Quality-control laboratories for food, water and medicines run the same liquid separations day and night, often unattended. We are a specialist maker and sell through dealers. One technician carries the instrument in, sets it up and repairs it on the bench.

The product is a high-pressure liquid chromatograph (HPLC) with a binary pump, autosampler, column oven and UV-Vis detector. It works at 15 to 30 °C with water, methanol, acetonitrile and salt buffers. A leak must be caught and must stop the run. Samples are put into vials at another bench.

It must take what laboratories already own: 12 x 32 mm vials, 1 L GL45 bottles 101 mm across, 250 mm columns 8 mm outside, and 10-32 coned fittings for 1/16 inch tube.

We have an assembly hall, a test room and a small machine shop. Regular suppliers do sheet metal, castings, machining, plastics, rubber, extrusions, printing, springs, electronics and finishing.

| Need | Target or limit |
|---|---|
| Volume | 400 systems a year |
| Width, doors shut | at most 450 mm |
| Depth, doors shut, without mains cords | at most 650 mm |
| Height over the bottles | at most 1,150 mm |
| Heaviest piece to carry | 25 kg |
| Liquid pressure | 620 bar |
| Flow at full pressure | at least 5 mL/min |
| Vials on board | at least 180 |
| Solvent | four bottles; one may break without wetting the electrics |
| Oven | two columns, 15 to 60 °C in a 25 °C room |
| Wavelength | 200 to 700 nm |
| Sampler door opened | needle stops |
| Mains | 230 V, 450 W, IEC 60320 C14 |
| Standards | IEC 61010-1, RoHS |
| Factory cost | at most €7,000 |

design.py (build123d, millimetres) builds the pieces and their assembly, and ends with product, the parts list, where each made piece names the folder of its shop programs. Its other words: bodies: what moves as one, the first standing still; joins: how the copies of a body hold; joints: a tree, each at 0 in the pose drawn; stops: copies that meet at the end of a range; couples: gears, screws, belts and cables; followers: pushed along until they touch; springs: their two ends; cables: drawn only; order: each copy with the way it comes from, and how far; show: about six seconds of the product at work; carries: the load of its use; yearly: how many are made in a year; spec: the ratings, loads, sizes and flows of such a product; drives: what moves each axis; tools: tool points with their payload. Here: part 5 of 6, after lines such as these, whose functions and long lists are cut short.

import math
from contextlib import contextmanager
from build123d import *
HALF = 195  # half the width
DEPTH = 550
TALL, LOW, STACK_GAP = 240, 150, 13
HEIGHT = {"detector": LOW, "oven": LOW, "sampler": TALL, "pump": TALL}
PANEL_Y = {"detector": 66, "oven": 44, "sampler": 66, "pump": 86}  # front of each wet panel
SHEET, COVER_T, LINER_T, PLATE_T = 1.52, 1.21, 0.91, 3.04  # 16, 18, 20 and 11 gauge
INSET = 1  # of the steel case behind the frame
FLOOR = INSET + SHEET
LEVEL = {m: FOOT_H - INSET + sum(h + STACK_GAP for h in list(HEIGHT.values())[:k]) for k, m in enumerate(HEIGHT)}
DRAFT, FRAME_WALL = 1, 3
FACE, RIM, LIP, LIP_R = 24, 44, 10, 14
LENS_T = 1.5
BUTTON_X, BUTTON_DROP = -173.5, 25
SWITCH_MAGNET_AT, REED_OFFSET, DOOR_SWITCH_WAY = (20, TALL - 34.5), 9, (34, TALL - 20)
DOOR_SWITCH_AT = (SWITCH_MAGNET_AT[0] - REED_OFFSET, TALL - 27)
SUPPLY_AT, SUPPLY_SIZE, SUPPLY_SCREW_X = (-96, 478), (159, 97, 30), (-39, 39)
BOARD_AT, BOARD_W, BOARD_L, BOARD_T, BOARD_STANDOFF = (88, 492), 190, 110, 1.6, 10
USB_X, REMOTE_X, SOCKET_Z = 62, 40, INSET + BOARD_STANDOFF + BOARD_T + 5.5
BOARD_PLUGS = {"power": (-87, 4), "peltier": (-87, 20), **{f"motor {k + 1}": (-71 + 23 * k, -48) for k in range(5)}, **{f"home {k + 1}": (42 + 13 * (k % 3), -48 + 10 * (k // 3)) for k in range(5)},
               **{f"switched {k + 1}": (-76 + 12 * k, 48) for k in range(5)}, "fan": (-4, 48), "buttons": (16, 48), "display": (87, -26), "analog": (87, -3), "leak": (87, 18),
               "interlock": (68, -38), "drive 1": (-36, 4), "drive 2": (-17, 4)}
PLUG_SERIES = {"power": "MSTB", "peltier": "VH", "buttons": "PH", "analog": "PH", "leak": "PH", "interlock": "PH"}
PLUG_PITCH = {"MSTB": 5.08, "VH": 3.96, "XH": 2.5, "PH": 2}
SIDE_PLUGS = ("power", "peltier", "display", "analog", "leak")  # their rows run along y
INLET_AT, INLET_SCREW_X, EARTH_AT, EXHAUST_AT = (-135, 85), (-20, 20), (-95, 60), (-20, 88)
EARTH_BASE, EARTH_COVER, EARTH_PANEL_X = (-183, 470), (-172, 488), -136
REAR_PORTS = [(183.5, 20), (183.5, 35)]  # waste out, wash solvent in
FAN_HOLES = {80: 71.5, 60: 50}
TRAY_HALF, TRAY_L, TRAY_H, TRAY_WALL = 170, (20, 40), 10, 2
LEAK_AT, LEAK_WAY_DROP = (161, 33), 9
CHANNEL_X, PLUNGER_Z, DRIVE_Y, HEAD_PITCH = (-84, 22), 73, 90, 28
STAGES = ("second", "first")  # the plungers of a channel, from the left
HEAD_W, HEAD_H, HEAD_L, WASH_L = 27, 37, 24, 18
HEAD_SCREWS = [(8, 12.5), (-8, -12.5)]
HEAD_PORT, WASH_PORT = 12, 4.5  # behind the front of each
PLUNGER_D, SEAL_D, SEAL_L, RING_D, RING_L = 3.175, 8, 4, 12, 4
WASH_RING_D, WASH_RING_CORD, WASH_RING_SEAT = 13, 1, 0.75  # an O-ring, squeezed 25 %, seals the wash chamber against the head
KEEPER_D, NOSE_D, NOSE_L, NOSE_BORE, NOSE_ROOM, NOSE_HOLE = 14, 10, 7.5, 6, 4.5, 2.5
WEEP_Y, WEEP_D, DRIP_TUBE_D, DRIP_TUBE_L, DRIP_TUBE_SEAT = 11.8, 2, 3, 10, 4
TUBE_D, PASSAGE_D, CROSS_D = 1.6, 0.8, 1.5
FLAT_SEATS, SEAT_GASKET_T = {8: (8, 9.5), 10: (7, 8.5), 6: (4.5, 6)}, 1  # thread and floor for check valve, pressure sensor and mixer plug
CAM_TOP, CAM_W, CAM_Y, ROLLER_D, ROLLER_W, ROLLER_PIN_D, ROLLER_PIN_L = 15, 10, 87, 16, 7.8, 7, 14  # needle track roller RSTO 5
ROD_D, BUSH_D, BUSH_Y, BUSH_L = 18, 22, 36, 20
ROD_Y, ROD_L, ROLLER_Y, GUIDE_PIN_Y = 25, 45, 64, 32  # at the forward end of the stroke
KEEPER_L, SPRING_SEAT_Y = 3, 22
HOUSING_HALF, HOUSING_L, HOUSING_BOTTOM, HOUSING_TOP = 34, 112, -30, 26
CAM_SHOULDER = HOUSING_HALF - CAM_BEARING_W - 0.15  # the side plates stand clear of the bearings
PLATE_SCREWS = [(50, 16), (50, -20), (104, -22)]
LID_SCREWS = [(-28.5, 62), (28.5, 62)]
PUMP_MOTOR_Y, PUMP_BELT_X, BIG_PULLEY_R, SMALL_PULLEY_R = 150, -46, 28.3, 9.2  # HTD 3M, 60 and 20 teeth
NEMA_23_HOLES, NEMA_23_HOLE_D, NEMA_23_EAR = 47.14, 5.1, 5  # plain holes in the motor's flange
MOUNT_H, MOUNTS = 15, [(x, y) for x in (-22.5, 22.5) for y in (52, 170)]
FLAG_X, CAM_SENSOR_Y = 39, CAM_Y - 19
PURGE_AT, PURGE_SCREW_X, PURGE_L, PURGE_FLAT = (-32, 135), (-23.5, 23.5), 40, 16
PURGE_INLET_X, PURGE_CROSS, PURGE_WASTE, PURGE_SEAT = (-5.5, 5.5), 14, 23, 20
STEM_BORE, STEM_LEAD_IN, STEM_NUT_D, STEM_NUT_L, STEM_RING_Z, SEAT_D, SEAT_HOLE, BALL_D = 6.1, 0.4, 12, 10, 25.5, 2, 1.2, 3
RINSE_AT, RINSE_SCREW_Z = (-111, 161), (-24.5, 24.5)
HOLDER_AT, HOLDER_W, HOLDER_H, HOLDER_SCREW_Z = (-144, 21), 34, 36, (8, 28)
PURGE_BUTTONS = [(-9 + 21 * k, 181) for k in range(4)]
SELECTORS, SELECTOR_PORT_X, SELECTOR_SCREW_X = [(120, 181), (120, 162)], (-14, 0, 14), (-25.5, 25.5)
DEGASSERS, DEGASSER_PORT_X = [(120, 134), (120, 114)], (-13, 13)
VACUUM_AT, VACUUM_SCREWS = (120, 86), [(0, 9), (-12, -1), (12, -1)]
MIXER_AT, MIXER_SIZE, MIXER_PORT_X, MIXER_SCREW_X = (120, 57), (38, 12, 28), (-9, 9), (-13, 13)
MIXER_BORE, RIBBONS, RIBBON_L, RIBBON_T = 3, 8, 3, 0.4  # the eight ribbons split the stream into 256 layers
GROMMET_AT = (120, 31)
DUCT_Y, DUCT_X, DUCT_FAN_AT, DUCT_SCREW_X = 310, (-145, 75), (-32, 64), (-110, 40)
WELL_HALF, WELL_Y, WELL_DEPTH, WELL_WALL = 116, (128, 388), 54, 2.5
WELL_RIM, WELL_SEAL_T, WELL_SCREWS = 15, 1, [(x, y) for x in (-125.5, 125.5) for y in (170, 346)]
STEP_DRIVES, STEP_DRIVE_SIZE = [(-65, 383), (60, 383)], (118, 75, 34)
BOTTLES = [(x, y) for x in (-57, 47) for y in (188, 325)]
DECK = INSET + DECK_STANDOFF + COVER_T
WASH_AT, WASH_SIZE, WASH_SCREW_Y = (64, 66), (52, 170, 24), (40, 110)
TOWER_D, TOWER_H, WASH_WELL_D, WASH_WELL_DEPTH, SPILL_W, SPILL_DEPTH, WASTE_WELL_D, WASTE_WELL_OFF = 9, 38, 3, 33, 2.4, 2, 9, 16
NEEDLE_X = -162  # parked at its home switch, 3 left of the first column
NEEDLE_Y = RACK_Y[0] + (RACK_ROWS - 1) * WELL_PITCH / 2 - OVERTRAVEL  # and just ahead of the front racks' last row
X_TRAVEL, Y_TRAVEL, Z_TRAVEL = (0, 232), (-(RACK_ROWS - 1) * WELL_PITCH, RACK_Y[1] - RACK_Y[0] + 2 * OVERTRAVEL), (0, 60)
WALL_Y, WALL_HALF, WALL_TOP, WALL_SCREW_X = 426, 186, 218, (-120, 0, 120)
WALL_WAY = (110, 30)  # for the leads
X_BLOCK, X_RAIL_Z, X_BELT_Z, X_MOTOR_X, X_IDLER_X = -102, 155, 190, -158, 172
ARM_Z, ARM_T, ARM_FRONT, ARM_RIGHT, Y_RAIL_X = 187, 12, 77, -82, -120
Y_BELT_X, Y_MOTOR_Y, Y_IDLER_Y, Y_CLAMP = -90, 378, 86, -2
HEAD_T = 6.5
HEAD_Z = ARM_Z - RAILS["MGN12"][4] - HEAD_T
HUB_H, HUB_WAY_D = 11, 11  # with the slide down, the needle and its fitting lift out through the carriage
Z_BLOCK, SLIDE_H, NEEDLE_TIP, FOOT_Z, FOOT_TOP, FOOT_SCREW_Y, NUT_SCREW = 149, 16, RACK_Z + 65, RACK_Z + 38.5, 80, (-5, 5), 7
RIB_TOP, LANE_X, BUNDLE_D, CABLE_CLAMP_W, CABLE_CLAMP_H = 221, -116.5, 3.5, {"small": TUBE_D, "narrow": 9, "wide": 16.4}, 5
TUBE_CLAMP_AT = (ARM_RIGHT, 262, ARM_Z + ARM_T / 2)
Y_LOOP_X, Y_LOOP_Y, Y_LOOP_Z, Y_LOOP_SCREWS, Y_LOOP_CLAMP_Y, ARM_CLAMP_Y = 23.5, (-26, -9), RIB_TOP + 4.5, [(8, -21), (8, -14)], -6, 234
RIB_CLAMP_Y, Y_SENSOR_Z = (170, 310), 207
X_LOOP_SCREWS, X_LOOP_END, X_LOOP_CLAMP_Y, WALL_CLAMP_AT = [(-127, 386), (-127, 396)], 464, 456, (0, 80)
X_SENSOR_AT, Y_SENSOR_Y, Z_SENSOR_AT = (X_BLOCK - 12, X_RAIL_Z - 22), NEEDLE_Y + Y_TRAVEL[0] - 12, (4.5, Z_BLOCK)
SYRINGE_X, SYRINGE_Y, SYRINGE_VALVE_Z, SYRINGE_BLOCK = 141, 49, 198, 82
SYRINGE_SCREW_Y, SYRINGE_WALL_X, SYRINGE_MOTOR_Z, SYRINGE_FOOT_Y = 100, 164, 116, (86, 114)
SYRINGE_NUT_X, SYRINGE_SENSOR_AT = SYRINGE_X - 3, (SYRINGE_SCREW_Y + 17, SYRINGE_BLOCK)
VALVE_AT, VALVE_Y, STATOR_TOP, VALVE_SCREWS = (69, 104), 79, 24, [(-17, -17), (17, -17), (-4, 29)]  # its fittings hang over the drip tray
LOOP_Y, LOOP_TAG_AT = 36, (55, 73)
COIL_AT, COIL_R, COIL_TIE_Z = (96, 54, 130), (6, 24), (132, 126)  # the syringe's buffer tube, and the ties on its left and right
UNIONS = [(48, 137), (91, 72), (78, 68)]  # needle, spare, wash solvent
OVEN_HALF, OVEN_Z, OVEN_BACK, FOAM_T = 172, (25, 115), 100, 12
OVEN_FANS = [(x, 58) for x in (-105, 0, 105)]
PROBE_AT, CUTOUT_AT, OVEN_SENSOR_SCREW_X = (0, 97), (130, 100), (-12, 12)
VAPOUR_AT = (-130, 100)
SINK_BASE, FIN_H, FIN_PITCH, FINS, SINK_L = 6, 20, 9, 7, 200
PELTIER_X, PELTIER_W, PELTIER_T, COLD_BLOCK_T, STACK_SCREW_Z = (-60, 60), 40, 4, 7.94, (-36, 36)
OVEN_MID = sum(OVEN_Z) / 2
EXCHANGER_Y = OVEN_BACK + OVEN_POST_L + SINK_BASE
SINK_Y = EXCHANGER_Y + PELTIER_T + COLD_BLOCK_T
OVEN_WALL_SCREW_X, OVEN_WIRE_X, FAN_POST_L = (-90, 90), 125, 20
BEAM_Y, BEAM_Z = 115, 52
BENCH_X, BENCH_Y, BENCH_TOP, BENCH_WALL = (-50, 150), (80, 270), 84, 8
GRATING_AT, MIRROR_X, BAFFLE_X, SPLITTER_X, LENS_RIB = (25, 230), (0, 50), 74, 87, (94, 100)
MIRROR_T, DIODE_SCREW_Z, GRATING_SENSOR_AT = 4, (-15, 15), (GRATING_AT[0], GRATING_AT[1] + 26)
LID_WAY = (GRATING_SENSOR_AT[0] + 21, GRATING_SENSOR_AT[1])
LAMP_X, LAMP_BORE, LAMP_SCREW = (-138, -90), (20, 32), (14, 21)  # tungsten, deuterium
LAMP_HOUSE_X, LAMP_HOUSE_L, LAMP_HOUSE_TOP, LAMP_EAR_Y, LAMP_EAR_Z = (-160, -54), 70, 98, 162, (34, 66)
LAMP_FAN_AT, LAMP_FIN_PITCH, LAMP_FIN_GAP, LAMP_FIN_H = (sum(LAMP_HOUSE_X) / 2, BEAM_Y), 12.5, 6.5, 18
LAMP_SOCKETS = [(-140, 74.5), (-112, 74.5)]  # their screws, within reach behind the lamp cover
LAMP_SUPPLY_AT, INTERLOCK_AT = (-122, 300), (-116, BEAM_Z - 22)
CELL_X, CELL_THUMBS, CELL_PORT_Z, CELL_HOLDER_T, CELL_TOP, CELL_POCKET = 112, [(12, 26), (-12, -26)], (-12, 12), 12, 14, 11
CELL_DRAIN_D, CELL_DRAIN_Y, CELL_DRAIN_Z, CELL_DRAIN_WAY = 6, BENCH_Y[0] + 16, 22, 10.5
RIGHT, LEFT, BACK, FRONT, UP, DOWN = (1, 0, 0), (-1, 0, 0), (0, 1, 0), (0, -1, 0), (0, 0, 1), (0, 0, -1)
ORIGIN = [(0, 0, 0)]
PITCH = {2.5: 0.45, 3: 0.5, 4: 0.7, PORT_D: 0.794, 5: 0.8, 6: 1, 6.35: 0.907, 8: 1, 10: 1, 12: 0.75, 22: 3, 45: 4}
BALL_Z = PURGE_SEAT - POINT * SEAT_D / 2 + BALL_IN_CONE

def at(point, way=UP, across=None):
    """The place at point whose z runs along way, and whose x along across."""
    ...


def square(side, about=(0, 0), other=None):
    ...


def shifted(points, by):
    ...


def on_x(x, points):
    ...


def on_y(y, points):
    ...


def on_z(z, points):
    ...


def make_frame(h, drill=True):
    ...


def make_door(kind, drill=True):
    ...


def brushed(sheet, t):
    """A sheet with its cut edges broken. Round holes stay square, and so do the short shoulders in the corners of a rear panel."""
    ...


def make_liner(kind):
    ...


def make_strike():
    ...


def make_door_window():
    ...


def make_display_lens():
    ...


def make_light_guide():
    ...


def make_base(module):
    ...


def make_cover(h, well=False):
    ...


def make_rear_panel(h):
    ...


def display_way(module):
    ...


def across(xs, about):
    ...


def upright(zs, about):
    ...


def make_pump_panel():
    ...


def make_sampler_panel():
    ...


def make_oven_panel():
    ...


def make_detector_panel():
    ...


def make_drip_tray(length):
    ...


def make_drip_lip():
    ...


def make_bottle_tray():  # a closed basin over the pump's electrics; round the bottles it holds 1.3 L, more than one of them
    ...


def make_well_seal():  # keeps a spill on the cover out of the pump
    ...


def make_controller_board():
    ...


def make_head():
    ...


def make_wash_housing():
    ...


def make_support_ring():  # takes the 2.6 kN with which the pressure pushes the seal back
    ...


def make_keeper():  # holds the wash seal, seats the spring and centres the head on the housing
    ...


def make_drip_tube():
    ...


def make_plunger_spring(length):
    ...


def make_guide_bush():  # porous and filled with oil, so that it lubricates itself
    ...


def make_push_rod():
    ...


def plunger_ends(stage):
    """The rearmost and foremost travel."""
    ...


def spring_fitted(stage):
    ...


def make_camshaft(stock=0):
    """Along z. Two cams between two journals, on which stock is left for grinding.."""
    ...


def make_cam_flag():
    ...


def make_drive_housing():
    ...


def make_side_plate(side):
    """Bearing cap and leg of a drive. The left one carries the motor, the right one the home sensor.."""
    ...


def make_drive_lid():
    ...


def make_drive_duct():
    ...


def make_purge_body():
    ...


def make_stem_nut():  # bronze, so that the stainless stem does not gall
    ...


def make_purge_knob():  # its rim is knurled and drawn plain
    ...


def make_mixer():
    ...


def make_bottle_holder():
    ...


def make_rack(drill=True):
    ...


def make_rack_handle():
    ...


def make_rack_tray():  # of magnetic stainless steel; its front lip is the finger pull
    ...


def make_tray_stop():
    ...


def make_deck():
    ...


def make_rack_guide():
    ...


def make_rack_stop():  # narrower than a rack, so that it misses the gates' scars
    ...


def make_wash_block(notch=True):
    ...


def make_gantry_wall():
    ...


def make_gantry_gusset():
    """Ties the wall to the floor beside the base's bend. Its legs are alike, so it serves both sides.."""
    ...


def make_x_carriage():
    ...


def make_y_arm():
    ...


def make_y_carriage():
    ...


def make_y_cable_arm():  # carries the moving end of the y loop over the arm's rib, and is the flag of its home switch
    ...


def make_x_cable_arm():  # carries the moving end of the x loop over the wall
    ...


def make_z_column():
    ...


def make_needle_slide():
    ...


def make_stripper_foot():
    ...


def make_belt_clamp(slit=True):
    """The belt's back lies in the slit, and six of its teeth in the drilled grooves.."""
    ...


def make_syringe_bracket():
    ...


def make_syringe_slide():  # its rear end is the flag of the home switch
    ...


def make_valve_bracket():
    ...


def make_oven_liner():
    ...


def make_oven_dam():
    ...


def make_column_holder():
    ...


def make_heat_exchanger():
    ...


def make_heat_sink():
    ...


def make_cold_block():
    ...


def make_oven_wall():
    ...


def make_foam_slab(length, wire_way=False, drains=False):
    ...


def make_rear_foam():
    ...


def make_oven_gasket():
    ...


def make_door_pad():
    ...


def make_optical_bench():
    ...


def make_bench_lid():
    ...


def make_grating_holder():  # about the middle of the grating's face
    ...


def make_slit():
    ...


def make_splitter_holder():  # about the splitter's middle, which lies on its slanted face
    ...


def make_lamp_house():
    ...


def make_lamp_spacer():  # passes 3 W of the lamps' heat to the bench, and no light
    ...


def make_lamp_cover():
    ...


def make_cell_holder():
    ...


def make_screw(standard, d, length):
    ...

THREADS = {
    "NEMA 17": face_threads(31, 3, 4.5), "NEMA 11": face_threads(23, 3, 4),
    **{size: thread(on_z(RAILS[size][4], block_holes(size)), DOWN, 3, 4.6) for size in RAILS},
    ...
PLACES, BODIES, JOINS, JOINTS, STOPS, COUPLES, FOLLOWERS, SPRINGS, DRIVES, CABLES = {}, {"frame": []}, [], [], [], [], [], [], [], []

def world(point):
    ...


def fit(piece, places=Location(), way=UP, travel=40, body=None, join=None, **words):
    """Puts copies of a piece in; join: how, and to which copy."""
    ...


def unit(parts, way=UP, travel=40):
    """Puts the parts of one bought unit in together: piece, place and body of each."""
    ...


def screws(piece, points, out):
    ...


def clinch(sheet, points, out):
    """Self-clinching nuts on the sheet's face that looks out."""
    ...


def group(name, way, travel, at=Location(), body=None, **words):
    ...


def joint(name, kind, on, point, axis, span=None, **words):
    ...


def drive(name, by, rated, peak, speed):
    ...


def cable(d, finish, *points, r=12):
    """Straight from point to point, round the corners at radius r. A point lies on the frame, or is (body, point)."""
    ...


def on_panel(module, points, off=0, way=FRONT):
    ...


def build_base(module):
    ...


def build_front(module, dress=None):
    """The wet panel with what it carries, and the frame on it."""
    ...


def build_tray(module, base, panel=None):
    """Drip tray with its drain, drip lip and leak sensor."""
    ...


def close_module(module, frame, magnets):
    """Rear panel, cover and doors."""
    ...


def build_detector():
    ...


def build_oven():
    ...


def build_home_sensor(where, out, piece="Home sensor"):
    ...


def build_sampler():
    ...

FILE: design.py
def build_pump_drive(name):
    """One channel, about the middle of its housing's front. Gives its wash housings."""
    cam, motor_body, outer = f"{name} camshaft", f"{name} motor", HOUSING_HALF + PLATE_T
    axes, housings = (-HEAD_PITCH / 2, HEAD_PITCH / 2), []
    housing = fit("Drive housing")
    fit("Guide bush", [at((x, BUSH_Y, 0), BACK) for x in axes], FRONT, 60, join=("press", housing))
    shaft = fit("Camshaft", at((0, CAM_Y, 0), RIGHT), RIGHT, 110, cam)
    for side in (-1, 1):
        where = at((side * CAM_SHOULDER, CAM_Y, 0), (side, 0, 0))
        inner, ring = unit([("Cam bearing inner", where, cam), ("Cam bearing outer", where)], (side, 0, 0))
        JOINS.extend([[inner, shaft, "press"], [ring, housing, "press"]])
    for side, piece in ((-1, "Motor plate"), (1, "Sensor plate")):
        fit(piece, way=(side, 0, 0))
        screws("Button screw M4x8, thread lock", on_x(side * outer, PLATE_SCREWS), (side, 0, 0))
    fit("Cam flag", at((FLAG_X, CAM_Y, 0), RIGHT), RIGHT, body=cam)
    fit("Button screw M4x8, thread lock", at((FLAG_X + SHEET, CAM_Y, 0), RIGHT), RIGHT, 10, cam)
    build_home_sensor(at((outer, CAM_SENSOR_Y, 0), RIGHT, DOWN), RIGHT, "Edge sensor")
    where = at((-HOUSING_HALF, PUMP_MOTOR_Y, 0), LEFT, UP)
    motor = unit([("Pump stepper", where), ("Pump stepper shaft", where, motor_body)], RIGHT, 60)
    ears = square(NEMA_23_HOLES, (PUMP_MOTOR_Y, 0))
    screws("Button screw M4x16", on_x(-outer, ears), LEFT)
    fit("Lock nut", [at(p, RIGHT) for p in on_x(NEMA_23_EAR - HOUSING_HALF, ears)], RIGHT, 10)
    small = fit("Motor pulley", at((PUMP_BELT_X, PUMP_MOTOR_Y, 0), LEFT, UP), LEFT, 25, motor_body)
    fit("Set screw M3x5, thread lock", Pos(PUMP_BELT_X - 9.2, PUMP_MOTOR_Y, 7.675), UP, 8, motor_body)
    big = fit("Cam pulley", at((PUMP_BELT_X, CAM_Y, 0), LEFT, UP), LEFT, 25, cam)
    fit("Set screw M4x6, thread lock", Pos(PUMP_BELT_X - 9.4, CAM_Y, 11), UP, 9, cam)
    belt = fit("Pump belt", at((PUMP_BELT_X, CAM_Y, 0), LEFT, BACK), None, in_place="wound")
    joint(cam, "hinge", "frame", (0, CAM_Y, 0), RIGHT)
    joint(motor_body, "hinge", "frame", (PUMP_BELT_X, PUMP_MOTOR_Y, 0), RIGHT)
    COUPLES.append({"follows": motor_body, "drive": cam, "between": [small, big], "belt": belt})
    drive(cam, motor, 2, 3.4, 1900)
    for x, stage in zip(axes, STAGES):
        body, (rearmost, back) = f"{name} {stage} plunger", plunger_ends(stage)
        with group(body, FRONT, 80, Pos(x, back, 0), body):
            rod = fit("Push rod", at((0, ROD_Y, 0), BACK, LEFT))
            roller = fit("Cam roller", at((-ROLLER_W / 2, ROLLER_Y, 0), RIGHT), BACK, 20)
            fit("Roller pin", at((-ROLLER_PIN_L / 2, ROLLER_Y, 0), RIGHT), RIGHT, 20, join=("press", rod))
        fit("Guide pin", Pos(x, GUIDE_PIN_Y, 7), UP, 22, join=("press", housing))
        fit("Plunger", at((x, back, 0), BACK), FRONT, 30, body)
        spring = fit(f"{stage.capitalize()} plunger spring", at((x, KEEPER_L, 0), BACK), FRONT, 60)
        with group(f"{name} {stage} head", FRONT, 40, Pos(x, 0, 0)):
            wash = fit("Wash housing", Pos(0, -WASH_L, 0))
            fit("Plunger seal", at((0, -NOSE_L - SEAL_L, 0), BACK), BACK, 15)
            fit("Keeper", at((0, 0, 0), BACK), BACK, 10, join=("press", wash))
        housings.append(wash)
        fit("Support ring", at((x, -WASH_L - RING_L / 2, 0), BACK), FRONT, 20)
        fit("Wash O-ring", at((x, WASH_RING_SEAT / 2 - WASH_L, 0), BACK), FRONT, 20)
        fit("Plunger seal", at((x, -WASH_L - RING_L / 2 - SEAL_L, 0), BACK), FRONT, 20)
        fit("Pump head", Pos(x, -WASH_L - HEAD_L, 0), FRONT, 20)
        screws("Cap screw M5x50", on_y(5 - WASH_L - HEAD_L, shifted(HEAD_SCREWS, (x, 0))), FRONT)
        joint(body, "slide", "frame", (x, BUSH_Y + BUSH_L / 2, 0), BACK, (-back, -rearmost))
        FOLLOWERS.append({"joint": body, "between": [roller, shaft], "toward": 1})
        SPRINGS.append({"copy": spring, "from": ["frame", world((x, KEEPER_L, 0))], "to": [body, world((x, SPRING_SEAT_Y + back, 0))]})
    # the rollers' needles and the cams are packed with lithium grease, NLGI 2, which is renewed under the lid
    fit("Drive lid", Pos(0, 0, HOUSING_TOP))
    screws("Button screw M3x6, thread lock", on_z(HOUSING_TOP + SHEET, LID_SCREWS), UP)
    fit("Rubber mount", [Pos(p) for p in on_z(FLOOR - PLUNGER_Z, MOUNTS)], DOWN, 12)
    fit("Lock nut", [Pos(p) for p in on_z(FLOOR - PLUNGER_Z + MOUNT_H + PLATE_T, MOUNTS)], UP, 8)
    return housings


def dress_pump_panel(panel):
    y = PANEL_Y["pump"]
    behind = y + SHEET
    with group("mixer", FRONT, 40, on_panel("pump", [MIXER_AT])[0]):
        mixer, mouth = fit("Mixer"), at((-MIXER_SIZE[0] / 2, 0, MIXER_SIZE[2] / 2), LEFT)
        fit("Mixing element", mouth * Pos(0, 0, -FLAT_SEATS[6][1] - RIBBONS * RIBBON_L), LEFT, 32, join=("press", mixer))
        fit("Plug gasket", mouth * Pos(0, 0, -FLAT_SEATS[6][1]), LEFT, 10)
        fit("Mixer plug", mouth, LEFT, 10)
    screws("Button screw M3x6", on_y(behind, across(MIXER_SCREW_X, MIXER_AT)), BACK)
    fit("Steel fitting", on_panel("pump", across(MIXER_PORT_X, MIXER_AT), MIXER_SIZE[2]), FRONT, 10)
    fit("Grommet", on_panel("pump", [GROMMET_AT]), FRONT, 8)
    where = on_panel("pump", [RINSE_AT])[0]
    rinse = unit([("Rinse pump", where), ("Rinse rotor", where, "rinse rotor")], FRONT, 50)
    screws("Button screw M3x6", on_y(y - 2, upright(RINSE_SCREW_Z, RINSE_AT)), FRONT)
    joint("rinse rotor", "hinge", "frame", tuple(where.position), FRONT)
    drive("rinse rotor", rinse, 0.1, 0.25, 360)
    with group("purge valve", FRONT, 50, on_panel("pump", [PURGE_AT])[0]):
        body = fit("Purge body")
        fit("Stem nut", Pos(0, 0, PURGE_L - STEM_NUT_L), UP, 14, join=("press", body))
        fit("Sensor gasket", at((0, 0, FLAT_SEATS[10][1]), DOWN), DOWN, 14)
        fit("Pressure sensor", at(ORIGIN[0], DOWN), DOWN, 14)
        fit("Steel fitting", [at((x, PURGE_FLAT, PURGE_CROSS), BACK) for x in PURGE_INLET_X], BACK, 10)
        fit("Steel fitting", [at((0, -PURGE_FLAT, z), FRONT) for z in (PURGE_CROSS, PURGE_WASTE)], FRONT, 10)
        fit("Blind plug", at((-PURGE_FLAT, 0, PURGE_CROSS), LEFT), LEFT, 10)
        with group("purge knob", UP, 24, body="purge knob"):
            knob = fit("Purge knob")
            fit("Stem ball", Pos(0, 0, BALL_Z), DOWN, 6, join=("press", knob))
            fit("Stem O-ring", Pos(0, 0, STEM_RING_Z), DOWN, 10)
        joint("purge knob", "screw", "frame", (0, 0, 36), UP, (0, 3000), pitch=PITCH[8], comes_out=True)  # one turn opens it; eight take it out, to renew ball and ring
    screws("Button screw M3x8", on_y(y - 4, across(PURGE_SCREW_X, PURGE_AT)), FRONT)
    fit("Purge button", on_panel("pump", PURGE_BUTTONS), FRONT, 30)
    fit("Panel nut", on_panel("pump", PURGE_BUTTONS, -SHEET, BACK), BACK, 26)
    fit("Solvent valve", on_panel("pump", SELECTORS), FRONT)
    screws("Button screw M3x6", on_y(y - 3, [p for s in SELECTORS for p in across(SELECTOR_SCREW_X, s)]), FRONT)
    fit("Finger nut", on_panel("pump", [p for s in SELECTORS for p in across(SELECTOR_PORT_X, s)], 7), FRONT, 10)
    ends = [p for s in DEGASSERS for p in across(DEGASSER_PORT_X, s)]
    fit("Degasser chamber", on_panel("pump", DEGASSERS, -SHEET), BACK, 20)
    fit("Panel nut", on_panel("pump", ends), FRONT, 8)
    fit("Finger nut", on_panel("pump", ends, 7 - SHEET), FRONT, 10)
    fit("Vacuum pump", on_panel("pump", [VACUUM_AT], -SHEET), BACK, 20)
    screws("Button screw M3x6", on_y(y, shifted(VACUUM_SCREWS, VACUUM_AT)), FRONT)


def build_pump():
    (base, feet), housings = build_base("pump"), []
    for name, x in zip(("pump A", "pump B"), CHANNEL_X):
        with group(name, UP, 120, Pos(x, DRIVE_Y, PLUNGER_Z)):
            housings += build_pump_drive(name)
        screws("Cap screw M4x8, thread lock", on_z(INSET, shifted(MOUNTS, (x, DRIVE_Y))), DOWN)
    with group("drive duct", UP, 130):
        clinch(fit("Drive duct"), [(x, DUCT_Y + 11, FLOOR + SHEET) for x in DUCT_SCREW_X], UP)
        fit("Case fan", at(on_y(DUCT_Y + SHEET, [DUCT_FAN_AT])[0], BACK), BACK)
        screws("Tapping screw 4.8x9.5", on_y(DUCT_Y, square(FAN_HOLES[80], DUCT_FAN_AT)[::2]), FRONT)
    screws("Button screw M3x6", [(x, DUCT_Y + 11, INSET) for x in DUCT_SCREW_X], DOWN)
    fit("Stepper drive", [Pos(p) for p in on_z(FLOOR, STEP_DRIVES)])
    screws("Button screw M3x6", on_z(INSET, [p for middle in STEP_DRIVES for p in across(SUPPLY_SCREW_X, middle)]), DOWN)
    panel, frame, magnets = build_front("pump", dress_pump_panel)
    build_tray("pump", base, panel)
    heads = [x + side * HEAD_PITCH / 2 for x in CHANNEL_X for side in (-1, 1)]
    port, wash, top, bottom = DRIVE_Y - WASH_L - HEAD_L + HEAD_PORT, DRIVE_Y - WASH_L + WASH_PORT, PLUNGER_Z + HEAD_H / 2, PLUNGER_Z - HEAD_H / 2
    for x, housing in zip(heads, housings):
        fit("Drip tube", at((x, DRIVE_Y - WASH_L + WEEP_Y, bottom + DRIP_TUBE_SEAT), DOWN), DOWN, 6, join=("glue", housing))
    fit("Tube barb", [at((x, wash, top)) for x in heads], UP, 6)
    fit("Tube barb", [at((x, wash, bottom), DOWN) for x in heads], DOWN, 6)
    fit("Steel fitting", [at((x, port, top)) for x in heads], UP, 10)
    fit("Valve gasket", [at((x, port, bottom + FLAT_SEATS[8][1]), DOWN) for x in heads], DOWN, 14)
    fit("Check valve", [at((x, port, bottom), DOWN) for x in heads], DOWN, 14)
    fit("Steel fitting", [at((x, port, bottom - 13), DOWN) for x in heads[::2]], DOWN, 10)
    fit("Finger nut", [at((x, port, bottom - 13), DOWN) for x in heads[1::2]], DOWN, 10)
    y = PANEL_Y["pump"]
    holder = fit("Bottle holder", Pos(HOLDER_AT[0], y, HOLDER_AT[1]), FRONT, 80)
    screws("Button screw M3x8", on_y(y + SHEET, upright(HOLDER_SCREW_Z, HOLDER_AT)), BACK)
    with group("rinse bottle", UP, 40, Pos(HOLDER_AT[0], y - HOLDER_W / 2 - 5, HOLDER_AT[1] + 3)):
        fit("Rinse bottle", join=("rests", holder))
        fit("Rinse cap", travel=14)
    wire_pump()
    cover = close_module("pump", frame, magnets)
    return feet, cover


def build_stack():
    below = None
    for module, build in (("detector", build_detector), ("oven", build_oven), ("sampler", build_sampler), ("pump", build_pump)):
        with group(module, UP, 60, Pos(0, 0, LEVEL[module])):
            feet, cover = build()
        JOINS.extend([foot, below, "rests"] for foot in feet if below)
        below = cover
    top = LEVEL["pump"] + TALL - INSET
    fit("Well seal", Pos(0, 0, top), UP, 10, join=("glue", cover))
    rim = top + WELL_SEAL_T
    tray = fit("Bottle tray", Pos(0, 0, rim), UP, 80)
    screws("Button screw M3x8", on_z(rim + WELL_WALL, WELL_SCREWS), UP)
    for k, p in enumerate(on_z(rim - WELL_DEPTH + WELL_WALL, BOTTLES)):
        with group(f"bottle {k + 1}", UP, 80, Pos(p)):
            fit("Solvent bottle", join=("rests", tray))
            fit("Bottle cap", travel=25)
    wire_stack()


# ---------------------------------------------------------------- leads and tubes
JACKET, PTFE, SILICONE, CAPILLARY = "black rubber", "#cfd8f2 plastic", "#ece6e0 plastic", "stainless steel"
LOOM_Z, PLUG_Z = 44, INSET + BOARD_STANDOFF + BOARD_T + 6


def core(k, count, d, points):
    """The way of one of several cores that run side by side."""
    shift = 0.75 * d * (k - (count - 1) / 2)
    return [(p[0], [v + shift for v in p[1]]) if isinstance(p[0], str) else [v + shift for v in p] for p in points]


def twin(d, finish, *points):
    for k in range(2):
        cable(d, finish, *core(k, 2, d, points))


def lead(plug, d, *points, finish=JACKET, pins=(-0.5, 0.5)):
    """Each core ends on its pin of the board's plug, counted from the plug's middle. From 3.5 across, the cores share a sheath."""
    (x, y), pins = shifted([BOARD_PLUGS[plug]], BOARD_AT)[0], pins if d < 3.5 else (0,)
    for k, pin in enumerate(pins):
        pitch, z = PLUG_PITCH[PLUG_SERIES.get(plug, "XH")], PLUG_Z + 4 * (plug in ("power", "peltier"))
        end = (x, y + pin * pitch) if plug in SIDE_PLUGS else (x + pin * pitch, y)
        cable(d, finish, *core(k, len(pins), d, points), (*end, LOOM_Z), (*end, z), r=3.5 * d)


def home(number, *points):
    """An optical switch: 5 V, signal and ground."""
    lead(f"home {number}", 1, *points, pins=(-1, 0, 1))


def supply_terminals():
    """Live, neutral, earth, 0 V and 24 V."""
    return [(SUPPLY_AT[0] + SUPPLY_SIZE[0] / 2 - 7, SUPPLY_AT[1] + v, FLOOR + SUPPLY_SIZE[2] - 14) for v in (14, 23, 32, -14, -23)]


def display_loom(module):
    """From the grommet in the wet panel along the left wall, clear of all that moves, to the board."""
    (x, y, z), side, top = display_way(module), 5.5 - HALF, HEIGHT[module] - 8
    return [(x, y + 12, z), (side, y + 12, z), (side, y + 50, top), (side, 468, top), (side, 468, LOOM_Z), (120, 468, LOOM_Z)]


def wire_module(module):
    """Mains, earth, 24 V, exhaust fan, display, power button and leak sensor."""
    h, y = HEIGHT[module], PANEL_Y[module]
    (x, z), behind, stud = INLET_AT, DEPTH - 30, (EARTH_AT[0], DEPTH - 8, EARTH_AT[1])
    terminals = supply_terminals()
    for finish, u, (tx, ty, tz) in zip(("#6b3b1e plastic", "#2447b5 plastic"), (-7, 7), terminals):
        cable(2.4, finish, (x + u, behind, z), (x + u, ty, z), (tx, ty, z - 40), (tx, ty, tz))
    earth, (tx, ty, tz) = "#7fb52a plastic", terminals[2]
    cable(2.4, earth, (x, behind, z - 16), (x, behind - 14, z - 16), (stud[0], behind - 14, stud[2]), stud)
    cable(2.4, earth, stud, (stud[0], ty, stud[2]), (tx, ty, LOOM_Z), (tx, ty, tz))
    (bx, by), (cx, cy), low = EARTH_BASE, EARTH_COVER, INSET + 8
    cable(2.4, earth, stud, (stud[0], 505, stud[2] - 12), (bx, 505, stud[2] - 12), (bx, 505, low), (bx, by, low))
    cable(2.4, earth, stud, (stud[0], 515, stud[2] - 10), (cx, 515, stud[2] - 10), (cx, cy + 16, h - 9), (cx, cy, h - 9))
    cable(2.4, earth, (bx, by, low), (bx, y + 10, low), (EARTH_PANEL_X, y + 10, low))
    for finish, pin, (tx, ty, tz) in zip(("black plastic", "red plastic"), (0.5, -0.5), terminals[3:]):
        lead("power", 2.4, (tx, ty, tz), (tx, ty, LOOM_Z), finish=finish, pins=(pin,))
    fan = (EXHAUST_AT[0] + 40, DEPTH - 14, EXHAUST_AT[1] - 25)
    lead("fan", 1.4, fan, (fan[0] + 30, *fan[1:]))
    way = display_way(module)
    lead("display", 3.5, (way[0], FACE + LENS_T + FRAME_WALL + 5, way[2]), *display_loom(module))
    twin(1.2, JACKET, (BUTTON_X, FACE + 12, h - BUTTON_DROP), (BUTTON_X, FACE + 16.5, h - BUTTON_DROP), (-158, FACE + 16.5, h - BUTTON_DROP), (-158, FACE + 9.5, h - BUTTON_DROP))
    if y != RIM:
        x, z = LEAK_AT[0], LEAK_AT[1] - LEAK_WAY_DROP
        lead("leak", 1.2, (x, y, z), (x, y + 7.5, z), (185.5, y + 7.5, z + 4), (185.5, 470, z + 4), pins=(-1, 0, 1))


def wire_detector():
    wire_module("detector")
    x, y, z = LAMP_SUPPLY_AT[0] + 48, LAMP_SUPPLY_AT[1], FLOOR + 21
    # each lamp's own short leads end in its plug; the deuterium lamp has an anode and two heater leads
    for lamp, (u, w), cores, v in zip(LAMP_X, LAMP_SOCKETS, (2, 3), (-14, -22)):
        for k in range(cores):
            cable(1.4, SILICONE, *core(k, cores, 1.4, [(lamp - 4, 74, BEAM_Z + 2), (lamp - 8, 69, BEAM_Z + 6), (u - 9.5, 68.8, w - 8), (u - 9.5, 71, w)]), r=4.5)
            cable(1.8, SILICONE, *core(k, cores, 1.8, [(u - 9.5, 76, w + 3.2), (u - 9.5, 76, 124), (x, y + v, 124), (x, y + v, z)]))
    lead("peltier", 4, (x, y + 22, z), (x, y + 22, LOOM_Z + 8), (1, 420, LOOM_Z + 8))
    for k in range(len(LAMP_X)):
        lead(f"switched {k + 1}", 1.4, (x, y + 2 + 6 * k, z), (x, y + 2 + 6 * k, LOOM_Z + 14), (12 + 12 * k, 420, LOOM_Z))
    fan = (LAMP_FAN_AT[0] + 20, LAMP_FAN_AT[1] + 30, LAMP_HOUSE_TOP + 8)
    lead("switched 3", 1.4, fan, (fan[0], 290, fan[2]), (36, 420, LOOM_Z))
    lead("analog", 3.5, (BENCH_X[1] + 5, BEAM_Y + 8, BEAM_Z), (BENCH_X[1] + 5, 140, BEAM_Z), (170, 180, LOOM_Z + 4), (170, 440, LOOM_Z + 4))
    lead("analog", 3.5, (SPLITTER_X - 8, 75, BEAM_Z), (64, 75, BEAM_Z), (64, 75, 99), (165, 290, 99), (165, 440, LOOM_Z))
    lead("motor 1", 3.5, (GRATING_AT[0], GRATING_AT[1] + 15, 125), (GRATING_AT[0], 300, 125), (17, 400, LOOM_Z))
    sensor = LID_WAY
    home(1, (GRATING_SENSOR_AT[0] + 14, sensor[1], BENCH_TOP - 4.4), (*sensor, BENCH_TOP - 4.4), (*sensor, 99), (sensor[0], 300, 99), (130, 400, LOOM_Z))
    x, z = INTERLOCK_AT[0] - 14, INTERLOCK_AT[1]
    lead("interlock", 1, (x, 77.5, z), (-184, 77.5, z), (-184, 370, z), (143, 410, LOOM_Z))
    y = PANEL_Y["detector"]
    cable(4, JACKET, (CELL_X, BENCH_Y[0] - 4, CELL_DRAIN_Z), (CELL_X, y - 2, CELL_DRAIN_Z), (CELL_X, y - 10, FLOOR + TRAY_H + 1))


def wire_oven():
    wire_module("oven")
    y, over = OVEN_BACK + 14, OVEN_Z[1] + FOAM_T + 10

    def out(u, v):
        """Up through the foam, and back over the heat sink."""
        return (u, y + v, 106), (u, y + v, over), (u, 230, over), (10 + u, 410, LOOM_Z)

    for (x, z), u, plug in zip(OVEN_FANS, (-4, 0, 4), ("switched 1", "switched 2", "switched 3")):
        lead(plug, 1.2, (x + 12, y - 3, z + 30), (x + 12, y - 3, 106 if x else 96), *out(u, -3))
    lead("analog", 1, (PROBE_AT[0], OVEN_BACK + 7, PROBE_AT[1]), (PROBE_AT[0], y, PROBE_AT[1]), *out(0, 0)[1:], pins=(-2, -1, 2, 3))  # two cores sense, two carry the current
    x, z = VAPOUR_AT
    lead("leak", 1, (x, OVEN_BACK + 7, z), (x, y - 1, z), (-12, y - 1, 104), *out(-3, -1), pins=(-1, 0, 1))
    (x, v), pin = shifted([BOARD_PLUGS["interlock"]], BOARD_AT)[0], PLUG_PITCH[PLUG_SERIES["interlock"]] / 2
    cable(1.2, JACKET, (x - pin, v, PLUG_Z), (x - pin, v, PLUG_Z + 12), (x + 9, v - 6, PLUG_Z + 16), (x + 9, v + 6, PLUG_Z + 16), (x + pin, v, PLUG_Z + 12), (x + pin, v, PLUG_Z), r=4)  # a link: the oven has no interlock
    fan = (40, SINK_Y + SINK_BASE + PLATE_T + FAN_POST_L + 12, OVEN_MID - 25)
    lead("switched 4", 1.4, fan, (55, *fan[1:]), (55, 410, LOOM_Z))
    # the two Peltier modules and the cut-out lie in one loop
    side, middle, wire = OVEN_WIRE_X, EXCHANGER_Y + 2, "red plastic"
    lead("peltier", 1.8, (PELTIER_X[0] - 20, middle, OVEN_MID + 1), (-side, middle, OVEN_MID + 1), (-side, 250, OVEN_MID + 1), (-20, 410, LOOM_Z + 6), finish=wire, pins=(-0.5,))
    cable(1.8, wire, *[(s * x, v, OVEN_MID - 1) for s in (-1, 1) for x, v in ((PELTIER_X[1] + 20, middle), (side, middle), (side, 235))[::-s]])
    cutout = (CUTOUT_AT[0], OVEN_BACK + 7, CUTOUT_AT[1])
    cable(1.8, wire, (PELTIER_X[1] + 20, middle, OVEN_MID + 1), (side, middle, OVEN_MID + 1), (side, 180, OVEN_MID + 1), (side, 180, over), (4, y + 20, over), (4, y + 3, over), (4, y + 3, 108),
          (cutout[0] - 3, y + 3, 108), (cutout[0] - 3, y + 3, cutout[2] - 6), (cutout[0] - 3, cutout[1], cutout[2] - 6), r=6)
    lead("peltier", 1.8, cutout, (cutout[0], y + 1, cutout[2]), (-3, y + 3, 104), *out(-3, 3)[1:], finish=wire, pins=(0.5,))

def wire_sampler():
    wire_module("sampler")
    u, v = WALL_WAY

    def way(k):
        return (u + 6 * k, 390, v), (u + 6 * k, WALL_Y + 8, v)

    lead("motor 1", 3.5, (X_MOTOR_X, WALL_Y + 25, X_BELT_Z - 21), (X_MOTOR_X, WALL_Y + 25, 110), (-20, 444, LOOM_Z + 10))
    lead("motor 4", 3.5, (SYRINGE_NUT_X, SYRINGE_SCREW_Y + 21, SYRINGE_MOTOR_Z + 25), (SYRINGE_NUT_X, 150, SYRINGE_MOTOR_Z + 25), (SYRINGE_NUT_X, 175, v), *way(0))
    lead("motor 5", 3.5, (VALVE_AT[0], VALVE_Y + PLATE_T + 76, VALVE_AT[1]), (VALVE_AT[0], 178, VALVE_AT[1]), (115, 178, v), *way(-1))
    home(5, (VALVE_AT[0] + 10, VALVE_Y + PLATE_T + 76, VALVE_AT[1] - 10), (VALVE_AT[0] + 10, 172, VALVE_AT[1] - 10), (110, 172, v + 8), *way(-2))
    home(4, (SYRINGE_WALL_X - 2.5, SYRINGE_SENSOR_AT[0] + 4, SYRINGE_BLOCK - 8), (SYRINGE_WALL_X - 2.5, 150, SYRINGE_BLOCK - 8), (150, 175, v), *way(1))
    home(1, (X_SENSOR_AT[0] - 10, WALL_Y - 2.5, X_SENSOR_AT[1] - 4), (X_SENSOR_AT[0] - 10, WALL_Y - 2.5, v), (u - 40, WALL_Y - 14, v), (u - 18, WALL_Y - 14, v), (u - 18, WALL_Y + 8, v))
    lead("switched 1", 1.4, (SYRINGE_X, PANEL_Y["sampler"], SYRINGE_VALVE_Z), (SYRINGE_X, 71.8, SYRINGE_VALVE_Z), (180, 71.8, SYRINGE_VALVE_Z), (180, 71.8, 40), (180, 175, v), *way(2))
    lying, carried, riding = ARM_Z + ARM_T + BUNDLE_D / 2, Y_LOOP_Z + BUNDLE_D / 2, RIB_TOP + PLATE_T + BUNDLE_D / 2
    moving = NEEDLE_Y + Y_LOOP_CLAMP_Y

    def y_loop(u):
        """From the clamp on the carriage forward, round a bend that rolls along the arm, and back through the clamp on the arm."""
        x, bend = LANE_X + u, (moving + ARM_CLAMP_Y - (Y_TRAVEL[1] - Y_TRAVEL[0]) / 2 - 50) / 2
        return [("needle y", (x, moving + 5, carried)), ("needle y", (x, bend, carried)), ("needle x", (x, bend, lying)), ("needle x", (x, 378, lying)), ("needle x", (x, 398, riding))]

    def x_loop(u):
        """Through the clamp on the cable arm, and down in a bow to the clamp on the wall at the middle of the travel."""
        x, (fixed, z), back = LANE_X + u, WALL_CLAMP_AT, WALL_Y + PLATE_T + BUNDLE_D / 2
        return [("needle x", (x, 412, riding)), ("needle x", (x, X_LOOP_END + 14, riding)), ("needle x", (x, X_LOOP_END + 14, 140)), (fixed + u, back, 130), (fixed + u, back, z - 18)]

    def on_carriage(u, *points):
        return [("needle y", (NEEDLE_X + x, NEEDLE_Y + y, z)) for x, y, z in (*points, (LANE_X + u - NEEDLE_X, points[-1][1], carried))]

    # the cables that flex are drag chain grade
    lead("motor 3", BUNDLE_D, *on_carriage(-0.9, (3, 16, HEAD_Z + HEAD_T + 34), (3, 16, carried)), *y_loop(-0.9), *x_loop(-0.9))
    lead("home 3", BUNDLE_D, *on_carriage(2.6, (-13.5, 8.5, Z_BLOCK - 8), (-13.5, 20, Z_BLOCK - 8), (-26.5, 20, Z_BLOCK + 8), (-26.5, 20, carried - 4), (10, 20, carried)), *y_loop(2.6), *x_loop(2.6))
    lead("motor 2", BUNDLE_D, ("needle x", (Y_BELT_X - 12, Y_MOTOR_Y + 21, riding)), *x_loop(6.1))
    sensor = [(-133.75, Y_SENSOR_Y + 4, Y_SENSOR_Z), (-133.75, 374, Y_SENSOR_Z), (-134.5, 382, riding + 4), (LANE_X - 6.1, 404, riding + 2)]
    lead("home 2", BUNDLE_D, *[("needle x", p) for p in sensor], *x_loop(-6.1))
    (x, z), (wx, wz), y = DOOR_SWITCH_AT, DOOR_SWITCH_WAY, FACE + FRAME_WALL + 2
    lead("interlock", 1.2, (x + 7, y, z), (wx, y, z), (wx, 52, wz), (wx, 72.5, wz), (184, 72.5, wz), (184, 72.5, 46), (184, 175, v + 12), *way(3))
    # Ports 0 and 1 take the pump's and the column's capillaries. Loading, the syringe (4) draws from the needle (3) through the loop (2 to 5);
    # turned by 60 degrees, the rotor lays the loop between pump and column.
    port = [(VALVE_AT[0] + t["from"][0], VALVE_Y + PLATE_T - STATOR_TOP - 6, VALVE_AT[1] + t["from"][1]) for t in THREADS["injection"][3:]]
    union = on_y(VALVE_Y - 9, UNIONS)

    def ahead(point, by, up=0):
        return (point[0], point[1] - by, point[2] + up)

    # The sample tube rolls in a hairpin for z and with the leads for y, and swings in a free bow over the wash block for x.
    # It is 0.25 inside and 0.85 m long: 42 microlitres. The syringe draws at 1 mm/s (250 microlitres a minute), which takes 0.37 bar with water.
    hub, (x, z), top = (NEEDLE_X, NEEDLE_Y, Z_BLOCK + SLIDE_H / 2 + HUB_H + 6), UNIONS[0], TALL - 7
    hairpin = on_carriage(-3.5, (0, 0, top), (0, -20, top), (0, -20, HEAD_Z + 12), (19, -17, HEAD_Z + 12), (19, -17, top - 1), (19, 12, top - 1))
    edge, clamp, over = ARM_RIGHT + TUBE_D / 2, TUBE_CLAMP_AT[1], ARM_Z + ARM_T + 9
    off_arm = [(LANE_X - 3.5, ARM_CLAMP_Y + 10, lying), (LANE_X - 3.5, clamp, over), (edge, clamp, over), (edge, clamp, z + 13)]
    cable(TUBE_D, PTFE, ("needle z", hub), *hairpin, *y_loop(-3.5)[:3], *[("needle x", p) for p in off_arm], (x, 135, z + 13), (x, 104, z), (x, VALVE_Y + 9, z), r=10)
    cable(TUBE_D, PTFE, union[0], ahead(union[0], 22), ahead(port[3], 16), port[3], r=8)
    cable(TUBE_D, CAPILLARY, port[2], ahead(port[2], 12), (50, LOOP_Y, 110), (50, LOOP_Y, 78), (62, LOOP_Y, 72), ahead(port[5], 14), port[5], r=8)
    nut = [Vector(SYRINGE_X, SYRINGE_Y, SYRINGE_VALVE_Z) + Vector(s, 0, math.sqrt(0.75)) * k for s in (-0.5, 0.5) for k in (27, 36)]
    coil = [(COIL_AT[0] + COIL_R[0] * math.sin(a), COIL_AT[1] + k / 4, COIL_AT[2] + COIL_R[1] * math.cos(a)) for k in range(18) for a in [k * math.pi / 3]]
    cable(TUBE_D, "#8fb4f0 plastic", tuple(nut[0]), tuple(nut[1]), (108, 50, 222), (97, 52, 180), *coil, (88, 42, 112), ahead(port[4], 16), port[4], r=30)
    cable(TUBE_D, PTFE, tuple(nut[2]), (157, SYRINGE_Y, 226.5), (150, SYRINGE_Y, 232), (122, 56, 232), (100, 58, 190), (90, 58, 110), ahead(union[2], 22), union[2], r=20)
    (waste, wash), (x, z) = REAR_PORTS, UNIONS[2]
    cable(TUBE_D, PTFE, (x, VALVE_Y + 9, z), (x, 166, z), (wash[0], 200, 50), (wash[0], 260, wash[1]), (wash[0], DEPTH + 10, wash[1]))
    barb = (WASH_AT[0] + WASH_SIZE[0] / 2 + 8, NEEDLE_Y - WASTE_WELL_OFF, DECK + 6)
    cable(4, SILICONE, barb, (waste[0], barb[1], waste[1]), (waste[0], DEPTH + 10, waste[1]), r=20)


def wire_pump():
    wire_module("pump")
    y, over = PANEL_Y["pump"], 140

    def lane(k, z):
        return (86 + 5 * k, 330, z), (86 + 5 * k, 410, LOOM_Z + 4)

    for k, x in enumerate(CHANNEL_X):
        back = DRIVE_Y + PUMP_MOTOR_Y + 28.5
        u, v, z = STEP_DRIVES[k][0] + STEP_DRIVE_SIZE[0] / 2 - 7, STEP_DRIVES[k][1], FLOOR + STEP_DRIVE_SIZE[2] - 14
        cable(4, JACKET, (x, back, PLUNGER_Z), (x, 286 + 6 * k, PLUNGER_Z), (86 + 5 * k, 286 + 6 * k, PLUNGER_Z), (86 + 5 * k, v - 26, PLUNGER_Z), (u, v - 26, LOOM_Z + 8), (u, v - 26, z))
        for finish, pin, (tx, ty, tz) in zip(("black plastic", "red plastic"), (0, 6), supply_terminals()[3:]):
            cable(2.4, finish, (tx, ty, tz), (tx, ty, LOOM_Z + 6), (u, v + pin, LOOM_Z + 6), (u, v + pin, z), r=8)
        lead(f"drive {k + 1}", 3.5, (u, v + 24, z), (u, v + 24, LOOM_Z))
        sensor = (x + HOUSING_HALF + PLATE_T + 2.5, DRIVE_Y + CAM_SENSOR_Y)
        home(k + 1, (*sensor, PLUNGER_Z + 4), (*sensor, over), *lane(k + 2, over))
    lead("analog", 3.5, (PURGE_AT[0], y + 32, PURGE_AT[1]), (PURGE_AT[0], 190, PURGE_AT[1]), *lane(4, over))
    lead("switched 1", 1.4, (RINSE_AT[0], y + 38, RINSE_AT[1]), (RINSE_AT[0], 200, RINSE_AT[1]), *lane(5, over))
    for k, (x, z) in enumerate(PURGE_BUTTONS):
        lead("buttons", 1.2, (x, y + 24, z), (x, y + 32, z), (x, 190, over + 10), *lane(6, over), pins=(-2, k - 1))
    for k, (x, z) in enumerate(SELECTORS):
        lead(f"switched {k + 2}", 1.4, (x + 12, y + 34, z), (x + 12, 190, z), *lane(8 + k, over))
    lead("switched 4", 1.4, (VACUUM_AT[0], y + SHEET + 88, VACUUM_AT[1]), (VACUUM_AT[0], 230, VACUUM_AT[1]), *lane(10, VACUUM_AT[1]))
    fan = (DUCT_FAN_AT[0] + 40, DUCT_Y + 20, DUCT_FAN_AT[1])
    lead("switched 5", 1.4, fan, (60, *fan[1:]), (60, 410, LOOM_Z))
    for k, (x, z) in enumerate(DEGASSERS):
        cable(4, SILICONE, (x, y + SHEET + 80, z), (x, 184, z), (156 + 6 * k, 184, z), (156 + 6 * k, 125 - 8 * k, VACUUM_AT[1]), (VACUUM_AT[0] + 19, 125 - 8 * k, VACUUM_AT[1]), r=14)
    # The liquid's way: selector, degasser, first head, second head, purge valve, mixer. The lines from the bottles, and the capillaries
    # from mixer to injection valve, column and flow cell, are fitted on site: their nuts and plugs stand ready.
    port, wash, top, bottom = DRIVE_Y - WASH_L - HEAD_L + HEAD_PORT, DRIVE_Y - WASH_L + WASH_PORT, PLUNGER_Z + HEAD_H / 2, PLUNGER_Z - HEAD_H / 2
    (px, pz), cross, low = PURGE_AT, y - PURGE_CROSS, 17
    for k, (x, (sx, sz), (dx, dz), inlet, knee) in enumerate(zip(CHANNEL_X, SELECTORS, DEGASSERS, PURGE_INLET_X, ((-66, 120), (-2, 128)))):
        second, first, nut, out = x - HEAD_PITCH / 2, x + HEAD_PITCH / 2, y - 18 + SHEET, 42 + 4 * k
        cable(TUBE_D, PTFE, (sx, y - 18, sz), (sx, out, sz), (dx - 13, out, dz), (dx - 13, nut, dz))
        cable(TUBE_D, PTFE, (dx + 13, nut, dz), (dx + 13, out, dz), (127 + 4 * k, out, low + 8), (100, out + 2, low + 2), (first, port, low), (first, port, bottom - 24))
        cable(TUBE_D, CAPILLARY, (first, port, top + 6), (first, port, top + 16), (second, port - 7, top + 16), (second - 23, port - 7, top + 16), (second - 23, port - 7, 23), (second, port, 23),
              (second, port, bottom - 19), r=6)
        cable(TUBE_D, CAPILLARY, (second, port, top + 6), (second, port, knee[1]), (knee[0], cross, pz + 32), (px + inlet, cross, pz + 32), (px + inlet, cross, pz + PURGE_FLAT + 6), r=6)
        cable(4, PTFE, (second, wash, top + 8), (second, wash, top + 22.5), (first, wash, top + 22.5), (first, wash, top + 8), r=14)
    mixer, under = (MIXER_AT[0] + MIXER_PORT_X[0], y - MIXER_SIZE[2] - 6, MIXER_AT[1]), pz - PURGE_FLAT - 6
    cable(TUBE_D, CAPILLARY, (px, cross, under), (px, cross, 27), (mixer[0] - 4, cross, 27), (mixer[0] - 2, 46, 27), (mixer[0], 46, mixer[2]), mixer, r=6)
    cable(TUBE_D, PTFE, (px, y - PURGE_WASTE, under), (px + 2, cross - 3, 21), (90, cross - 3, 21), (GROMMET_AT[0], cross, GROMMET_AT[1]), (GROMMET_AT[0], y + 25, GROMMET_AT[1]),
          (REAR_PORTS[0][0], y + 60, REAR_PORTS[0][1]), (REAR_PORTS[0][0], DEPTH + 10, REAR_PORTS[0][1]), r=8)
    # the seal wash runs from its bottle through the rinse pump and the four wash housings, and back
    (a2, a1, b2, b1), barb = [x + side * HEAD_PITCH / 2 for x in CHANNEL_X for side in (-1, 1)], bottom - 8
    cap, (rx, rz) = (HOLDER_AT[0], y - HOLDER_W / 2 - 5, HOLDER_AT[1] + 82), RINSE_AT
    cable(4, SILICONE, (cap[0] - 3, cap[1], HOLDER_AT[1] + 10), (cap[0] - 3, cap[1], 122), (rx - 7, y - 10, 126), (rx - 7, y - 10, rz - 20), r=14)
    cable(4, SILICONE, (rx + 7, y - 10, rz - 20), (rx + 7, y - 10, 118), (-123, wash, 85), (-123, wash, 31), (a2, wash, 31), (a2, wash, barb), r=14)
    cable(4, PTFE, (a1, wash, barb), (a1, wash, low), (b2, wash, low), (b2, wash, barb), r=29)
    cable(4, PTFE, (b1, wash, barb), (b1, wash - 4, low - 4), (-116, wash - 7, low - 4), (-116, wash - 10, 118), (cap[0] + 3, cap[1], 118), (cap[0] + 3, cap[1], cap[2] - 12), r=29)


def wire_stack():
    """A three-core link from each module's remote terminal to the next one's."""
    levels, y = [level + SOCKET_Z for level in LEVEL.values()], BOARD_AT[1] + BOARD_L / 2
    for k, (low, high) in enumerate(zip(levels, levels[1:])):
        x = BOARD_AT[0] + REMOTE_X + 2.2 * (-1) ** k
        cable(4, JACKET, (x, y, low), (x, DEPTH + 28, low), (x, DEPTH + 28, high), (x, y, high), r=14)


build_stack()


def copies(piece, shape):
    return [where * shape for where in PLACES[piece]]


if __name__ == "__main__":
    assembly = Compound(children=[
        *copies("Tall frame", make_frame(TALL)),  # Tall frame
        *copies("Low frame", make_frame(LOW)),  # Low frame
        *copies("Wide door", make_door("wide")),  # Wide door
        *copies("Narrow door", make_door("narrow")),  # Narrow door
        *copies("Low door", make_door("low")),  # Low door
        *copies("Wide liner", brushed(make_liner("wide"), LINER_T)),  # Wide liner
        *copies("Narrow liner", brushed(make_liner("narrow"), LINER_T)),  # Narrow liner
        *copies("Low liner", brushed(make_liner("low"), LINER_T)),  # Low liner
        *copies("Strike", make_strike()),  # Strike
        *copies("Door window", make_door_window()),  # Door window
        *copies("Display lens", make_display_lens()),  # Display lens
        *copies("Light guide", make_light_guide()),  # Light guide
        *copies("Detector base", brushed(make_base("detector"), SHEET)),  # Detector base
        *copies("Oven base", brushed(make_base("oven"), SHEET)),  # Oven base
        *copies("Sampler base", brushed(make_base("sampler"), SHEET)),  # Sampler base
        *copies("Pump base", brushed(make_base("pump"), SHEET)),  # Pump base
        *copies("Detector panel", make_detector_panel()),  # Detector panel
        *copies("Oven panel", make_oven_panel()),  # Oven panel
        *copies("Sampler panel", make_sampler_panel()),  # Sampler panel
        *copies("Pump panel", make_pump_panel()),  # Pump panel
        *copies("Low cover", brushed(make_cover(LOW), COVER_T)),  # Low cover
        *copies("Sampler cover", brushed(make_cover(TALL), COVER_T)),  # Sampler cover
        *copies("Pump cover", brushed(make_cover(TALL, True), COVER_T)),  # Pump cover
        *copies("Low rear panel", brushed(make_rear_panel(LOW), SHEET)),  # Low rear panel
        *copies("Tall rear panel", brushed(make_rear_panel(TALL), SHEET)),  # Tall rear panel
        *copies("Drip tray", make_drip_tray(TRAY_L[0])),  # Drip tray
        *copies("Deep drip tray", make_drip_tray(TRAY_L[1])),  # Deep drip tray
        *copies("Bottle tray", make_bottle_tray()),  # Bottle tray
        *copies("Well seal", make_well_seal()),  # Well seal
        *copies("Controller board", make_controller_board()),  # Controller board
        *copies("Pump head", make_head()),  # Pump head
        *copies("Wash housing", make_wash_housing()),  # Wash housing
        *copies("Support ring", make_support_ring()),  # Support ring
        *copies("Keeper", make_keeper()),  # Keeper
        *copies("First plunger spring", make_plunger_spring(spring_fitted("first"))),  # First plunger spring
        *copies("Second plunger spring", make_plunger_spring(spring_fitted("second"))),  # Second plunger spring
        *copies("Guide bush", make_guide_bush()),  # Guide bush
        *copies("Push rod", make_push_rod()),  # Push rod
        *copies("Camshaft", make_camshaft()),  # Camshaft
        *copies("Cam flag", make_cam_flag()),  # Cam flag
        *copies("Drive housing", make_drive_housing()),  # Drive housing
        *copies("Motor plate", make_side_plate(-1)),  # Motor plate
        *copies("Sensor plate", make_side_plate(1)),  # Sensor plate
        *copies("Drive lid", make_drive_lid()),  # Drive lid
        *copies("Drive duct", make_drive_duct()),  # Drive duct
        *copies("Purge body", make_purge_body()),  # Purge body
        *copies("Stem nut", make_stem_nut()),  # Stem nut
        *copies("Purge knob", make_purge_knob()),  # Purge knob
        *copies("Mixer", make_mixer()),  # Mixer
        *copies("Bottle holder", make_bottle_holder()),  # Bottle holder
        *copies("Rack", make_rack()),  # Rack
        *copies("Rack handle", make_rack_handle()),  # Rack handle
        *copies("Deck", make_deck()),  # Deck
        *copies("Rack guide", make_rack_guide()),  # Rack guide
        *copies("Rack stop", make_rack_stop()),  # Rack stop
        *copies("Rack tray", make_rack_tray()),  # Rack tray
        *copies("Tray stop", make_tray_stop()),  # Tray stop
        *copies("Wash block", make_wash_block()),  # Wash block
        *copies("Gantry wall", make_gantry_wall()),  # Gantry wall
        *copies("Gantry gusset", make_gantry_gusset()),  # Gantry gusset
        *copies("X carriage", make_x_carriage()),  # X carriage
        *copies("Y arm", make_y_arm()),  # Y arm
        *copies("Y carriage", make_y_carriage()),  # Y carriage
        *copies("Y cable arm", make_y_cable_arm()),  # Y cable arm
        *copies("X cable arm", make_x_cable_arm()),  # X cable arm
        *copies("Z column", make_z_column()),  # Z column
        *copies("Needle slide", make_needle_slide()),  # Needle slide
        *copies("Belt clamp", make_belt_clamp()),  # Belt clamp
        *copies("Syringe slide", make_syringe_slide()),  # Syringe slide
        *copies("Stripper foot", make_stripper_foot()),  # Stripper foot
        *copies("Syringe bracket", make_syringe_bracket()),  # Syringe bracket
        *copies("Valve bracket", make_valve_bracket()),  # Valve bracket
        *copies("Oven liner", make_oven_liner()),  # Oven liner
        *copies("Oven dam", make_oven_dam()),  # Oven dam
        *copies("Column holder", make_column_holder()),  # Column holder
        *copies("Heat exchanger", make_heat_exchanger()),  # Heat exchanger
        *copies("Heat sink", make_heat_sink()),  # Heat sink
        *copies("Cold block", make_cold_block()),  # Cold block
        *copies("Oven wall", make_oven_wall()),  # Oven wall
        *copies("Long foam", make_foam_slab(2 * (OVEN_HALF + FOAM_T), drains=True)),  # Long foam
        *copies("Top foam", make_foam_slab(2 * (OVEN_HALF + FOAM_T), True)),  # Top foam
        *copies("End foam", make_foam_slab(OVEN_Z[1] - OVEN_Z[0])),  # End foam
        *copies("Rear foam", make_rear_foam()),  # Rear foam
        *copies("Oven gasket", make_oven_gasket()),  # Oven gasket
        *copies("Door pad", make_door_pad()),  # Door pad
        *copies("Optical bench", make_optical_bench()),  # Optical bench
        *copies("Grating holder", make_grating_holder()),  # Grating holder
        *copies("Lamp house", make_lamp_house()),  # Lamp house
        *copies("Lamp spacer", make_lamp_spacer()),  # Lamp spacer
        *copies("Cell holder", make_cell_holder()),  # Cell holder
        *copies("Bench lid", make_bench_lid()),  # Bench lid
        *copies("Lamp cover", make_lamp_cover()),  # Lamp cover
        *copies("Slit", make_slit()),  # Slit
        *copies("Splitter holder", make_splitter_holder()),  # Splitter holder
        *copies("Drip lip", make_drip_lip()),  # Drip lip
        *copies("Drip tube", make_drip_tube()),  # Drip tube
        *copies("Button screw M3x6", make_screw("ISO7380", 3, 6)),  # Button screw M3x6
        *copies("Button screw M3x8", make_screw("ISO7380", 3, 8)),  # Button screw M3x8
        *copies("Button screw M3x10", make_screw("ISO7380", 3, 10)),  # Button screw M3x10
        *copies("Button screw M3x16", make_screw("ISO7380", 3, 16)),  # Button screw M3x16
        *copies("Button screw M4x8", make_screw("ISO7380", 4, 8)),  # Button screw M4x8
        *copies("Button screw M4x16", make_screw("ISO7380", 4, 16)),  # Button screw M4x16
        *copies("Cap screw M3x6", make_screw("ISO4762", 3, 6)),  # Cap screw M3x6
        *copies("Cap screw M3x8", make_screw("ISO4762", 3, 8)),  # Cap screw M3x8
        *copies("Cap screw M3x12", make_screw("ISO4762", 3, 12)),  # Cap screw M3x12
        *copies("Cap screw M3x20", make_screw("ISO4762", 3, 20)),  # Cap screw M3x20
        *copies("Cap screw M3x30", make_screw("ISO4762", 3, 30)),  # Cap screw M3x30
        *copies("Cap screw M4x16", make_screw("ISO4762", 4, 16)),  # Cap screw M4x16
        *copies("Cap screw M4x30", make_screw("ISO4762", 4, 30)),  # Cap screw M4x30
